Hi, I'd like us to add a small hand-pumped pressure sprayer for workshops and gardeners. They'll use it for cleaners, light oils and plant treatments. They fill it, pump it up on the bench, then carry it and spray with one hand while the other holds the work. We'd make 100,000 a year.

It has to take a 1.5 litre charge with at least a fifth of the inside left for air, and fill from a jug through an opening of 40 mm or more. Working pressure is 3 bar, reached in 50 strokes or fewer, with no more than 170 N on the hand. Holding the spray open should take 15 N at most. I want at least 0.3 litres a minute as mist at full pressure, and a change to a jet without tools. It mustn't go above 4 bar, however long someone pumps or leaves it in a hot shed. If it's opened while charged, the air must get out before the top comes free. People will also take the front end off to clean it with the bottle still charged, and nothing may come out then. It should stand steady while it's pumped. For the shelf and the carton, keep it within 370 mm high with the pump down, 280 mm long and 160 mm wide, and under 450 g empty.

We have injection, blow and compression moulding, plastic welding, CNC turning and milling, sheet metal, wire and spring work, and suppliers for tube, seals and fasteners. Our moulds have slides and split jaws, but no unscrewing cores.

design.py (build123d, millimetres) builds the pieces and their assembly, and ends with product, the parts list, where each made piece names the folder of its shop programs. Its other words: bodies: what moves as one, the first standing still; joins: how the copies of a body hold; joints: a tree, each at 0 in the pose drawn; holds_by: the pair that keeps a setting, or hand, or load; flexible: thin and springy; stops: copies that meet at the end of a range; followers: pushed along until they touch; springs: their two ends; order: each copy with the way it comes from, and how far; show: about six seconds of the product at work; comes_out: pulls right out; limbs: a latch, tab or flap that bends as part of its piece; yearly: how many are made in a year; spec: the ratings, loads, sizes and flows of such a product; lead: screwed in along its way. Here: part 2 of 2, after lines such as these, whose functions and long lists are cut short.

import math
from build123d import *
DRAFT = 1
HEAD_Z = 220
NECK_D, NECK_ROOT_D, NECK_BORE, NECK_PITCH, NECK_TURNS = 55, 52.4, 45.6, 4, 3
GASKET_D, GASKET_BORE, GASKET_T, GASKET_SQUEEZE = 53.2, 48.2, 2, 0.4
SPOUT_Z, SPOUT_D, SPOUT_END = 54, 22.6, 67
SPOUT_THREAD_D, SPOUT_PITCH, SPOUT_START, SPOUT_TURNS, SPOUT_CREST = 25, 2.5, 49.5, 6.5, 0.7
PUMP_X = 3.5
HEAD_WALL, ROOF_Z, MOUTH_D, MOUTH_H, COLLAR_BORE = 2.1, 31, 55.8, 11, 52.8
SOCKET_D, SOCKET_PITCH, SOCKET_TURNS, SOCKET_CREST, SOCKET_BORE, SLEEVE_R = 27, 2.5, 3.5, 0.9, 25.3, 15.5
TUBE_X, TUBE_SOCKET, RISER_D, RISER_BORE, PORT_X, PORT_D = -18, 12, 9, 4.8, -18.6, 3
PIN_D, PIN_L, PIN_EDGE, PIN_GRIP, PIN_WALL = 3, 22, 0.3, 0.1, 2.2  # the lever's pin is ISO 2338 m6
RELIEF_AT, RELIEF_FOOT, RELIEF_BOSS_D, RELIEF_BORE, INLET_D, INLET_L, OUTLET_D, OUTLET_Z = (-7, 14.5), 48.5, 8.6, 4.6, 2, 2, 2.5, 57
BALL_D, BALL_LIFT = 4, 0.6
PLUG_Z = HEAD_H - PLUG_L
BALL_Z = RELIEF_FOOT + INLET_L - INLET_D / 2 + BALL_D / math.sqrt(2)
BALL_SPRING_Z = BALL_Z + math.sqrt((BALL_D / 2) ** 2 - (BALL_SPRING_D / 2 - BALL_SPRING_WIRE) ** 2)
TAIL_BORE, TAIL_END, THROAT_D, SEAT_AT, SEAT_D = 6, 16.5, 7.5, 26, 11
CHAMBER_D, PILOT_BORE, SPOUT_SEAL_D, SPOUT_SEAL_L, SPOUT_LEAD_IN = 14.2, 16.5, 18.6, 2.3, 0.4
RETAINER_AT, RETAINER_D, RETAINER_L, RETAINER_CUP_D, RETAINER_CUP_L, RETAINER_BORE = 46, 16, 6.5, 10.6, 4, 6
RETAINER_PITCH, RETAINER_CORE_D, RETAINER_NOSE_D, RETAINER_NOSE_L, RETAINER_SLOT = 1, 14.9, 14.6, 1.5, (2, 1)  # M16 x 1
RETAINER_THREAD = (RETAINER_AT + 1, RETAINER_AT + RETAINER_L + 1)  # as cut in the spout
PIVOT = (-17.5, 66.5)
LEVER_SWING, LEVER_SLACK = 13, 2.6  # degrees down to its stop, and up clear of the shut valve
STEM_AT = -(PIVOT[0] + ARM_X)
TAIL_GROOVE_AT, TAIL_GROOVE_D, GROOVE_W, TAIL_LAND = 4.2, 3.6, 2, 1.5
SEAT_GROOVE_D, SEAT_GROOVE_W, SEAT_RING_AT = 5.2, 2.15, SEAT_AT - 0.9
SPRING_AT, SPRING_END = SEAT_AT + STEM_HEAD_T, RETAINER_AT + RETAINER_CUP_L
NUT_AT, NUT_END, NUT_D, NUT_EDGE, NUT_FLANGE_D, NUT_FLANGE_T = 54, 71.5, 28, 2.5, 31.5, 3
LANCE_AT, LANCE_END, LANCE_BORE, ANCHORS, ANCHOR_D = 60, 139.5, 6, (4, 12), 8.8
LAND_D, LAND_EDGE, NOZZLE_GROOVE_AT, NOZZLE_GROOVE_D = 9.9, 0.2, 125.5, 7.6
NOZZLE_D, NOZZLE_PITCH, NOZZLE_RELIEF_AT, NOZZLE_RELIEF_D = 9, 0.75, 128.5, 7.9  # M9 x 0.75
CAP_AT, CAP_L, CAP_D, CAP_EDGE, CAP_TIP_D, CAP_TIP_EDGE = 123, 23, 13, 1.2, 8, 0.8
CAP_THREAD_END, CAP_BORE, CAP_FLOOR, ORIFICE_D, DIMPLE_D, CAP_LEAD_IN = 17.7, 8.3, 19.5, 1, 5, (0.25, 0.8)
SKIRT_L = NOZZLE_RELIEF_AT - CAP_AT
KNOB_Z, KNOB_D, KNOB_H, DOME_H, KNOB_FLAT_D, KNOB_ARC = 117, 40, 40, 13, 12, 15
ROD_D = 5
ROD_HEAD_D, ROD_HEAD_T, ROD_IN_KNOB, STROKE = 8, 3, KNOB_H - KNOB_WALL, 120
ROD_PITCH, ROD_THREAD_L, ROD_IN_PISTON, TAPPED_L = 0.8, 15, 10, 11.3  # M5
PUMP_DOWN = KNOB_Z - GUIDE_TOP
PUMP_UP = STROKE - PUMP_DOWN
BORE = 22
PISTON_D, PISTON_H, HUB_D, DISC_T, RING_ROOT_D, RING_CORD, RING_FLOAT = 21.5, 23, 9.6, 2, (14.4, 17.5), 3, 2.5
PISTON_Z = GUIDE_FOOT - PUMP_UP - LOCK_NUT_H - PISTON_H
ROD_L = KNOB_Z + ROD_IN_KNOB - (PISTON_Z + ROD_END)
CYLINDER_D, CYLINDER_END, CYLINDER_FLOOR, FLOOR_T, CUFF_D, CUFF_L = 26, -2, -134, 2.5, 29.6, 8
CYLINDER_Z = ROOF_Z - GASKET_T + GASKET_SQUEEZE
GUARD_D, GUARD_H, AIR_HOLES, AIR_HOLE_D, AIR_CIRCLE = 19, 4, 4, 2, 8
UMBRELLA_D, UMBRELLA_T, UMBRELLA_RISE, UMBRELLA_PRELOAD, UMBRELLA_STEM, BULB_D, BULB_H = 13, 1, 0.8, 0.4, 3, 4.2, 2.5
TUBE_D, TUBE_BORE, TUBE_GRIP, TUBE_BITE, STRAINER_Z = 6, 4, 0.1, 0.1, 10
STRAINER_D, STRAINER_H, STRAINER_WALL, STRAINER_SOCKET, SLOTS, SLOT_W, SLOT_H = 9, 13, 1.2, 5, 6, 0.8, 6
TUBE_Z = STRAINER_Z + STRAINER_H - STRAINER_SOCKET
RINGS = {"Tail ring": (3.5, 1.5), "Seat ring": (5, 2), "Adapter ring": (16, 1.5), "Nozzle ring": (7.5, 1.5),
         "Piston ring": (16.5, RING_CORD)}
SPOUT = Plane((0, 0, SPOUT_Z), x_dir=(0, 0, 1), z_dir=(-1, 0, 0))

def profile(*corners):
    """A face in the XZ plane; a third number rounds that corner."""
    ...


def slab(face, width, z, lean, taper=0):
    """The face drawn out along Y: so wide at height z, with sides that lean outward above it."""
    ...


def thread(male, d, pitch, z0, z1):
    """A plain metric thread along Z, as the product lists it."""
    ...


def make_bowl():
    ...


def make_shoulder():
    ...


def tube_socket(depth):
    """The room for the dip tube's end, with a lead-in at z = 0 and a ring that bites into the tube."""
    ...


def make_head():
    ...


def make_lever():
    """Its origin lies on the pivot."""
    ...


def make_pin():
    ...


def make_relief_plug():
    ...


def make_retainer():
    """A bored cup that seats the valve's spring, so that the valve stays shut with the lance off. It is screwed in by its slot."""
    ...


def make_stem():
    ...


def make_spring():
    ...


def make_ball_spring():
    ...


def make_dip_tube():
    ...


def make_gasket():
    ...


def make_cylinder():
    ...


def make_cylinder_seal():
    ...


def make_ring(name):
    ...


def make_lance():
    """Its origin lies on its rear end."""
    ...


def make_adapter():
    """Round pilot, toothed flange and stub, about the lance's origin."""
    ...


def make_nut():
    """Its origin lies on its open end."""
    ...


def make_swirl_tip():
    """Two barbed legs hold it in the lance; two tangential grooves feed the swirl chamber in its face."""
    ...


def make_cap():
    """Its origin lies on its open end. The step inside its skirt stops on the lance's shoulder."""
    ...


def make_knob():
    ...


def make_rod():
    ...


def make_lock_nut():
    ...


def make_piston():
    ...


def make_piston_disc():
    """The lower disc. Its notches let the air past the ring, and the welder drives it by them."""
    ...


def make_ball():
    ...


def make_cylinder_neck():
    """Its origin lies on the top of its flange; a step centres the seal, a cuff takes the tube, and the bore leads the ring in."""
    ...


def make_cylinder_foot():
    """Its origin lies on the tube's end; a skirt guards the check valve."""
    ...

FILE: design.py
def make_check_valve():
    """An umbrella whose rim presses on the underside of the cylinder's floor, at z = 0."""
    r, stem_r, hub = UMBRELLA_D / 2, UMBRELLA_STEM / 2, -UMBRELLA_RISE
    with BuildPart() as valve:
        revolve(profile((0, hub - UMBRELLA_T - 0.3), (stem_r + 1, hub - UMBRELLA_T - 0.3), (r, UMBRELLA_PRELOAD - UMBRELLA_T),
                        (r, UMBRELLA_PRELOAD), (r - 0.8, UMBRELLA_PRELOAD), (r - 1.3, hub / 2), (stem_r + 0.8, hub), (stem_r + 0.8, 0),
                        (stem_r, 0), (stem_r, FLOOR_T), (BULB_D / 2, FLOOR_T), (BULB_D / 2, FLOOR_T + 0.5),
                        (stem_r - 0.5, FLOOR_T + BULB_H), (0, FLOOR_T + BULB_H)))
    return valve.part

def strainer_inside():
    shelf, r = STRAINER_H - STRAINER_SOCKET, TUBE_D / 2
    with BuildPart() as room:
        revolve(profile((0, STRAINER_WALL), (r - 0.85, STRAINER_WALL), (r - 0.45, shelf), (0, shelf)))
        with Locations(Plane((0, 0, STRAINER_H), z_dir=(0, 0, -1))):
            add(tube_socket(STRAINER_SOCKET))
    return room.part


def make_strainer():
    r = STRAINER_D / 2
    with BuildPart() as strainer:
        revolve(profile((0, 0), (r - 1.1, 0), (r - 0.15, STRAINER_H - STRAINER_SOCKET), (r, STRAINER_H), (0, STRAINER_H)))
        add(strainer_inside(), mode=Mode.SUBTRACT)
        with PolarLocations(0, SLOTS):
            add(slab(profile((TUBE_BORE / 2 - 0.2, 0), (STRAINER_D, 0), (STRAINER_D, SLOT_H), (TUBE_BORE / 2, SLOT_H)),
                     SLOT_W, SLOT_H / 2, -DRAFT), mode=Mode.SUBTRACT)
    return strainer.part


if __name__ == "__main__":
    head = Location((0, 0, HEAD_Z))
    spout = head * SPOUT.location
    pump = head * Location((PUMP_X, 0, 0))
    relief = head * Location(RELIEF_AT)
    assembly = Compound(children=[
        Location((0, 0, 0)) * make_bowl(),  # Bottle bowl-1
        Location((0, 0, 0)) * make_shoulder(),  # Bottle shoulder-1
        head * make_head(),  # Head-1
        head * Location((0, 0, ROOF_Z - GASKET_T)) * make_gasket(),  # Neck gasket-1
        head * Location((PIVOT[0], 0, PIVOT[1])) * make_lever(),  # Lever-1
        head * Location((PIVOT[0], PIN_L / 2, PIVOT[1]), (90, 0, 0)) * make_pin(),  # Lever pin-1
        spout * Location((0, 0, STEM_AT)) * make_stem(),  # Valve stem-1
        spout * Location((0, 0, STEM_AT + TAIL_GROOVE_AT + GROOVE_W / 2)) * make_ring("Tail ring"),  # Tail ring-1
        spout * Location((0, 0, SEAT_RING_AT)) * make_ring("Seat ring"),  # Seat ring-1
        spout * Location((0, 0, SPRING_AT)) * make_spring(),  # Valve spring-1
        spout * Location((0, 0, RETAINER_AT)) * make_retainer(),  # Valve retainer-1
        spout * Location((0, 0, LANCE_AT)) * make_adapter(),  # Lance adapter-1
        spout * Location((0, 0, SPOUT_END - SPOUT_SEAL_L / 2)) * make_ring("Adapter ring"),  # Adapter ring-1
        spout * Location((0, 0, NUT_AT)) * make_nut(),  # Union nut-1
        spout * Location((0, 0, LANCE_AT)) * make_lance(),  # Lance-1
        spout * Location((0, 0, NOZZLE_GROOVE_AT + GROOVE_W / 2)) * make_ring("Nozzle ring"),  # Nozzle ring-1
        spout * Location((0, 0, LANCE_END)) * make_swirl_tip(),  # Swirl tip-1
        spout * Location((0, 0, CAP_AT)) * make_cap(),  # Nozzle cap-1
        pump * Location((0, 0, KNOB_Z)) * make_knob(),  # Knob-1
        pump * Location((0, 0, KNOB_Z + ROD_IN_KNOB - ROD_L)) * make_rod(),  # Pump rod-1
        pump * Location((0, 0, PISTON_Z + PISTON_H)) * make_lock_nut(),  # Lock nut-1
        pump * Location((0, 0, PISTON_Z)) * make_piston(),  # Piston-1
        pump * Location((0, 0, PISTON_Z)) * make_piston_disc(),  # Piston disc-1
        pump * Location((0, 0, PISTON_Z + DISC_T + RING_FLOAT + RING_CORD / 2)) * make_ring("Piston ring"),  # Piston ring-1
        pump * Location((0, 0, CYLINDER_Z + CYLINDER_FLOOR)) * make_cylinder(),  # Pump cylinder-1
        pump * Location((0, 0, CYLINDER_Z)) * make_cylinder_neck(),  # Cylinder neck-1
        pump * Location((0, 0, CYLINDER_Z + CYLINDER_FLOOR)) * make_cylinder_foot(),  # Cylinder foot-1
        pump * Location((0, 0, CYLINDER_Z)) * make_cylinder_seal(),  # Cylinder seal-1
        pump * Location((0, 0, CYLINDER_Z + CYLINDER_FLOOR - FLOOR_T)) * make_check_valve(),  # Check valve-1
        relief * Location((0, 0, BALL_Z)) * make_ball(),  # Relief ball-1
        relief * Location((0, 0, BALL_SPRING_Z)) * make_ball_spring(),  # Relief spring-1
        relief * Location((0, 0, PLUG_Z)) * make_relief_plug(),  # Relief plug-1
        Location((TUBE_X, 0, TUBE_Z)) * make_dip_tube(),  # Dip tube-1
        Location((TUBE_X, 0, STRAINER_Z)) * make_strainer(),  # Strainer-1
    ])

BLUE, MILKY = "#3f3fa6 plastic", "#dbe4f4 plastic"
UP, DOWN, AHEAD, BACK = [0, 0, 1], [0, 0, -1], [-1, 0, 0], [1, 0, 0]
VALVE_Z = HEAD_Z + SPOUT_Z
VALVE_LIFT, BAR = 2.7, 3
product = {"name": "Pressure sprayer", "yearly": 100000, "pieces": {
    "Bottle bowl": {"folder": "bowl", "material": "HDPE", "finish": MILKY},
    "Bottle shoulder": {"folder": "shoulder", "material": "HDPE", "finish": MILKY},
    "Head": {"folder": "head", "material": "PP", "finish": BLUE,
            "threads": [{"male": False, "d": RETAINER_D, "pitch": RETAINER_PITCH,
                         "from": [-RETAINER_THREAD[1], 0, SPOUT_Z], "to": [-RETAINER_THREAD[0], 0, SPOUT_Z]}]},
    "Neck gasket": {"folder": "gasket", "material": "rubber FKM", "finish": "black rubber"},
    "Lever": {"folder": "lever", "material": "PP", "finish": BLUE},
    "Lever pin": {"bought": f"ISO2338 {PIN_D}x{PIN_L}", "material": "stainless steel 304", "finish": "stainless steel"},
    "Valve stem": {"folder": "stem", "material": "brass C360", "finish": "brass"},
    "Valve spring": {"folder": "spring", "material": "stainless steel 304", "finish": "stainless steel"},
    "Valve retainer": {"folder": "retainer", "material": "brass C360", "finish": "brass",
            "threads": [thread(True, RETAINER_D, RETAINER_PITCH, RETAINER_NOSE_L, RETAINER_L)]},
    "Lance adapter": {"folder": "adapter", "material": "PP", "finish": BLUE},
    "Union nut": {"folder": "nut", "material": "PP", "finish": BLUE},

    "Lance": {"folder": "lance", "material": "brass C360", "finish": "brass",
            "threads": [thread(True, NOZZLE_D, NOZZLE_PITCH, NOZZLE_RELIEF_AT + GROOVE_W - LANCE_AT, LANCE_END - LANCE_AT)]},
    "Swirl tip": {"folder": "swirl_tip", "material": "acetal (POM)", "finish": "white plastic"},
    "Nozzle cap": {"folder": "cap", "material": "brass C360", "finish": "brass",
            "threads": [thread(False, NOZZLE_D, NOZZLE_PITCH, SKIRT_L, CAP_THREAD_END)]},
    "Knob": {"folder": "knob", "material": "PP", "finish": "black plastic"},
    "Pump rod": {"folder": "rod", "material": "stainless steel 304", "finish": "stainless steel",
            "threads": [thread(True, ROD_D, ROD_PITCH, 0, ROD_THREAD_L)]},
    "Lock nut": {"bought": f"ISO4035 M{ROD_D}", "material": "stainless steel 304", "finish": "stainless steel"},
    "Piston": {"folder": "piston", "material": "acetal (POM)", "finish": "white plastic",
            "threads": [thread(False, ROD_D, ROD_PITCH, PISTON_H, PISTON_H - TAPPED_L)]},
    "Piston disc": {"folder": "piston_disc", "material": "acetal (POM)", "finish": "white plastic"},
    "Relief ball": {"bought": f"rubber valve ball {BALL_D} mm", "material": "rubber FKM", "finish": "black rubber"},
    "Relief spring": {"folder": "relief_spring", "material": "stainless steel 304", "finish": "stainless steel"},
    "Relief plug": {"folder": "relief_plug", "material": "stainless steel 304", "finish": "stainless steel"},
    "Pump cylinder": {"folder": "cylinder", "material": "PP", "finish": "white plastic"},
    "Cylinder neck": {"folder": "cylinder_neck", "material": "PP", "finish": "white plastic"},
    "Cylinder foot": {"folder": "cylinder_foot", "material": "PP", "finish": "white plastic"},
    "Cylinder seal": {"folder": "cylinder_seal", "material": "rubber FKM", "finish": "black rubber"},
    "Check valve": {"folder": "check_valve", "material": "rubber FKM", "finish": "black rubber"},
    "Dip tube": {"folder": "dip_tube", "material": "LDPE", "finish": "white plastic", "flexible": True},
    "Strainer": {"folder": "strainer", "material": "PP", "finish": "white plastic"},
    **{name: {"bought": f"ORING {bore}x{cord}", "material": "rubber FKM", "lubricant": "silicone grease"}
       for name, (bore, cord) in RINGS.items()}},
    "bodies": {"bottle": ["Bottle bowl-1", "Bottle shoulder-1"],
               "head": ["Head-1", "Neck gasket-1", "Lever pin-1", "Valve spring-1", "Valve retainer-1", "Lance adapter-1", "Adapter ring-1",
                        "Union nut-1", "Lance-1", "Nozzle ring-1", "Swirl tip-1", "Pump cylinder-1", "Cylinder neck-1", "Cylinder foot-1",
                        "Cylinder seal-1", "Check valve-1", "Relief spring-1", "Relief plug-1", "Dip tube-1", "Strainer-1"],
               "lever": ["Lever-1"], "stem": ["Valve stem-1", "Tail ring-1", "Seat ring-1"], "cap": ["Nozzle cap-1"],
               "plunger": ["Knob-1", "Pump rod-1", "Lock nut-1", "Piston-1", "Piston disc-1"], "ring": ["Piston ring-1"],
               "ball": ["Relief ball-1"]},
    "joins": [["Bottle shoulder-1", "Bottle bowl-1", "weld"], ["Piston disc-1", "Piston-1", "weld"],  # spin welds
              ["Swirl tip-1", "Lance-1", "snap"],  # it floats in its snap, and the flow lays it on the cap's floor
              ["Lance adapter-1", "Lance-1", "overmould"], ["Knob-1", "Pump rod-1", "overmould"], ["Lever pin-1", "Head-1", "press"],
              ["Relief plug-1", "Head-1", "press"],
              ["Cylinder neck-1", "Pump cylinder-1", "overmould"], ["Cylinder foot-1", "Pump cylinder-1", "overmould"],
              ["Check valve-1", "Cylinder foot-1", "snap"], ["Dip tube-1", "Head-1", "press"], ["Strainer-1", "Dip tube-1", "press"]],

    "joints": [
        {"name": "fill", "type": "screw", "on": "bottle", "moves": "head", "at": [0, 0, HEAD_Z], "axis": UP, "pitch": NECK_PITCH,
         "range": [0, 360 * (NECK_TURNS + 0.5)], "comes_out": True, "holds_by": ["Neck gasket-1", "Bottle shoulder-1"]},
        {"name": "pump", "type": "slide", "on": "head", "moves": "plunger", "at": [PUMP_X, 0, HEAD_Z], "axis": UP,
         "range": [-PUMP_DOWN, PUMP_UP], "holds_by": ["Piston ring-1", "Pump cylinder-1"]},
        {"name": "float", "type": "slide", "on": "plunger", "moves": "ring", "at": [PUMP_X, 0, HEAD_Z + PISTON_Z], "axis": DOWN,
         "range": [0, RING_FLOAT], "holds_by": "load"},
        {"name": "relief", "type": "slide", "on": "head", "moves": "ball", "at": [*RELIEF_AT, HEAD_Z + BALL_Z], "axis": UP,
         "range": [0, BALL_LIFT], "holds_by": "load"},
        {"name": "lever", "type": "hinge", "on": "head", "moves": "lever", "at": [PIVOT[0], 0, HEAD_Z + PIVOT[1]], "axis": [0, 1, 0],
         "range": [-LEVER_SLACK, LEVER_SWING]},
        {"name": "valve", "type": "slide", "on": "head", "moves": "stem", "at": [-SEAT_AT, 0, VALVE_Z], "axis": AHEAD,
         "range": [0, VALVE_LIFT]},
        {"name": "nozzle", "type": "screw", "on": "head", "moves": "cap", "at": [-CAP_AT, 0, VALVE_Z], "axis": AHEAD,
         "pitch": NOZZLE_PITCH, "range": [0, 360 * (LANCE_END - CAP_AT - SKIRT_L) / NOZZLE_PITCH], "comes_out": True,
         "holds_by": ["Nozzle ring-1", "Nozzle cap-1"]}],
    "stops": [{"joint": "pump", "at": -PUMP_DOWN, "between": ["Knob-1", "Head-1"]},
              {"joint": "pump", "at": PUMP_UP, "between": ["Lock nut-1", "Head-1"]},
              {"joint": "float", "at": 0, "between": ["Piston ring-1", "Piston-1"]},
              {"joint": "float", "at": RING_FLOAT, "between": ["Piston ring-1", "Piston disc-1"]},
              {"joint": "relief", "at": 0, "between": ["Relief ball-1", "Head-1"]},
              {"joint": "lever", "at": -LEVER_SLACK, "between": ["Lever-1", "Head-1"]},
              {"joint": "lever", "at": LEVER_SWING, "between": ["Lever-1", "Head-1"]},
              {"joint": "valve", "at": 0, "between": ["Valve stem-1", "Head-1"]},
              {"joint": "nozzle", "at": 0, "between": ["Nozzle cap-1", "Lance-1"]}],
    "followers": [{"joint": "valve", "between": ["Valve stem-1", "Lever-1"], "toward": -1}],
    "springs": [{"copy": "Valve spring-1", "from": ["stem", [-SPRING_AT, 0, VALVE_Z]], "to": ["head", [-SPRING_END, 0, VALVE_Z]]},
                {"copy": "Relief spring-1", "from": ["ball", [*RELIEF_AT, HEAD_Z + BALL_SPRING_Z]],
                 "to": ["head", [*RELIEF_AT, HEAD_Z + PLUG_Z]]}],
    "limbs": [{"name": "check", "of": "Check valve-1", "box": [[UMBRELLA_STEM - 0.5, -UMBRELLA_D, -GUARD_H], [UMBRELLA_D, UMBRELLA_D, 1]],
               "at": [UMBRELLA_STEM - 0.5, 0, -UMBRELLA_RISE], "axis": [0, 1, 0], "range": [0, 15]}],
    "spec": {
        "size": [254, 143, 377], "grams": 535,
        "work": [{"drive": "lever", "by": "finger", "out": "valve", "travel": VALVE_LIFT - 0.1}],
        "loads": [*({"in": name, "bar": BAR} for name in ("Bottle bowl-1", "Bottle shoulder-1", "Pump cylinder-1", "Head-1", "Lance-1")),
                  {"on": "Knob-1", "newtons": 170, "way": DOWN}, {"joint": "lever", "newtons": 30}],
        "flows": [
            {"of": "water", "bar": BAR, "in": [TUBE_X, 0, TUBE_Z + 2], "out": [-CAP_AT - CAP_L + 1, 0, VALVE_Z],
             "open": {"lever": LEVER_SWING}, "shut": {"lever": 0}, "bore": 0.8},
            {"of": "air", "bar": BAR, "in": [PUMP_X, BORE / 3, HEAD_Z + ROOF_Z], "out": [PUMP_X, 0, HEAD_Z + PISTON_Z - 5],
             "open": {"float": RING_FLOAT}, "shut": {"float": 0}},
            {"of": "air", "bar": BAR, "in": [*RELIEF_AT, HEAD_Z + ROOF_Z], "out": [RELIEF_AT[0], RELIEF_AT[1] + BALL_D, HEAD_Z + OUTLET_Z],
             "open": {"relief": BALL_LIFT}, "shut": {"relief": 0}},
            {"of": "air", "bar": BAR, "in": [PUMP_X, 0, HEAD_Z + PISTON_Z - 5],
             "out": [PUMP_X, 0, HEAD_Z + CYLINDER_Z + CYLINDER_FLOOR - 10], "open": {"check": 15}, "shut": {"check": 0}}]},
    "order": [
        {"put": ["Bottle bowl-1"]},
        {"put": ["Bottle shoulder-1"], "from": UP, "travel": 20},
        {"group": "head", "steps": [
            {"put": ["Head-1"]},
            {"put": ["Relief ball-1"], "from": UP, "travel": 25},
            {"put": ["Relief spring-1"], "from": UP, "travel": 25},
            {"put": ["Relief plug-1"], "from": UP, "travel": 10},
            {"put": ["Lever-1"], "from": UP, "travel": 30},
            {"put": ["Lever pin-1"], "from": [0, 1, 0], "travel": 45},
            {"group": "valve", "steps": [{"put": ["Valve stem-1"]}, {"put": ["Seat ring-1"], "from": BACK, "travel": 25},
                                         {"put": ["Tail ring-1"], "from": BACK, "travel": 10}]},
            {"put": ["@valve"], "from": AHEAD, "travel": 70},
            {"put": ["Valve spring-1"], "from": AHEAD, "travel": 50},
            {"put": ["Valve retainer-1"], "from": AHEAD, "travel": 25},
            {"group": "lance", "steps": [
                {"put": ["Lance-1"]}, {"put": ["Lance adapter-1"], "from": BACK, "travel": 30},
                {"put": ["Adapter ring-1"], "from": BACK, "travel": 30},
                {"put": ["Nozzle ring-1"], "from": AHEAD, "travel": 20}, {"put": ["Swirl tip-1"], "from": AHEAD, "travel": 22},
                {"put": ["Nozzle cap-1"], "from": AHEAD, "travel": 25}]},
            {"put": ["@lance"], "from": AHEAD, "travel": 30},
            {"put": ["Union nut-1"], "path": [[-15, 0, 0], [-85, 0, 0]], "lead": SPOUT_PITCH, "at": [0, 0, VALVE_Z]},
            {"group": "rod", "steps": [{"put": ["Pump rod-1"]}, {"put": ["Knob-1"], "from": UP, "travel": 45}]},
            {"put": ["@rod"], "from": UP, "travel": 130},
            {"put": ["Lock nut-1"], "from": DOWN, "travel": 20},
            {"group": "piston", "steps": [{"put": ["Piston-1"]}, {"put": ["Piston disc-1"], "from": DOWN, "travel": 5},
                                          {"put": ["Piston ring-1"], "from": DOWN, "travel": 12}]},
            {"put": ["@piston"], "from": DOWN, "travel": 40},
            {"group": "cylinder", "steps": [
                {"put": ["Pump cylinder-1"]}, {"put": ["Cylinder foot-1"], "from": DOWN, "travel": 15},
                {"put": ["Cylinder neck-1"], "from": UP, "travel": 15}, {"put": ["Check valve-1"], "from": DOWN, "travel": 15},
                {"put": ["Cylinder seal-1"], "from": UP, "travel": 15}]},
            {"put": ["@cylinder"], "path": [[0, 0, -15], [0, 0, -110]], "lead": SOCKET_PITCH, "at": [PUMP_X, 0, HEAD_Z]},
            {"put": ["Neck gasket-1"], "from": DOWN, "travel": 145},
            {"put": ["Dip tube-1"], "from": DOWN, "travel": 150},
            {"put": ["Strainer-1"], "from": DOWN, "travel": 15}]},
        {"put": ["@head"], "path": [[0, 0, 16], [0, 0, 230]], "lead": NECK_PITCH, "at": [0, 0, HEAD_Z]}],
    "show": [{"move": {"pump": PUMP_UP, "float": RING_FLOAT}, "seconds": 0.7}, {"move": {"pump": -PUMP_DOWN, "float": 0}, "seconds": 0.9},
             {"move": {"pump": PUMP_UP, "float": RING_FLOAT}, "seconds": 0.8}, {"move": {"pump": -PUMP_DOWN, "float": 0}, "seconds": 0.9},
             {"move": {"lever": LEVER_SWING}, "seconds": 0.6}, {"move": {"nozzle": 540}, "seconds": 1.2},
             {"move": {"lever": 0}, "seconds": 0.5}, {"move": {"nozzle": 0, "pump": 0}, "seconds": 0.8}]}
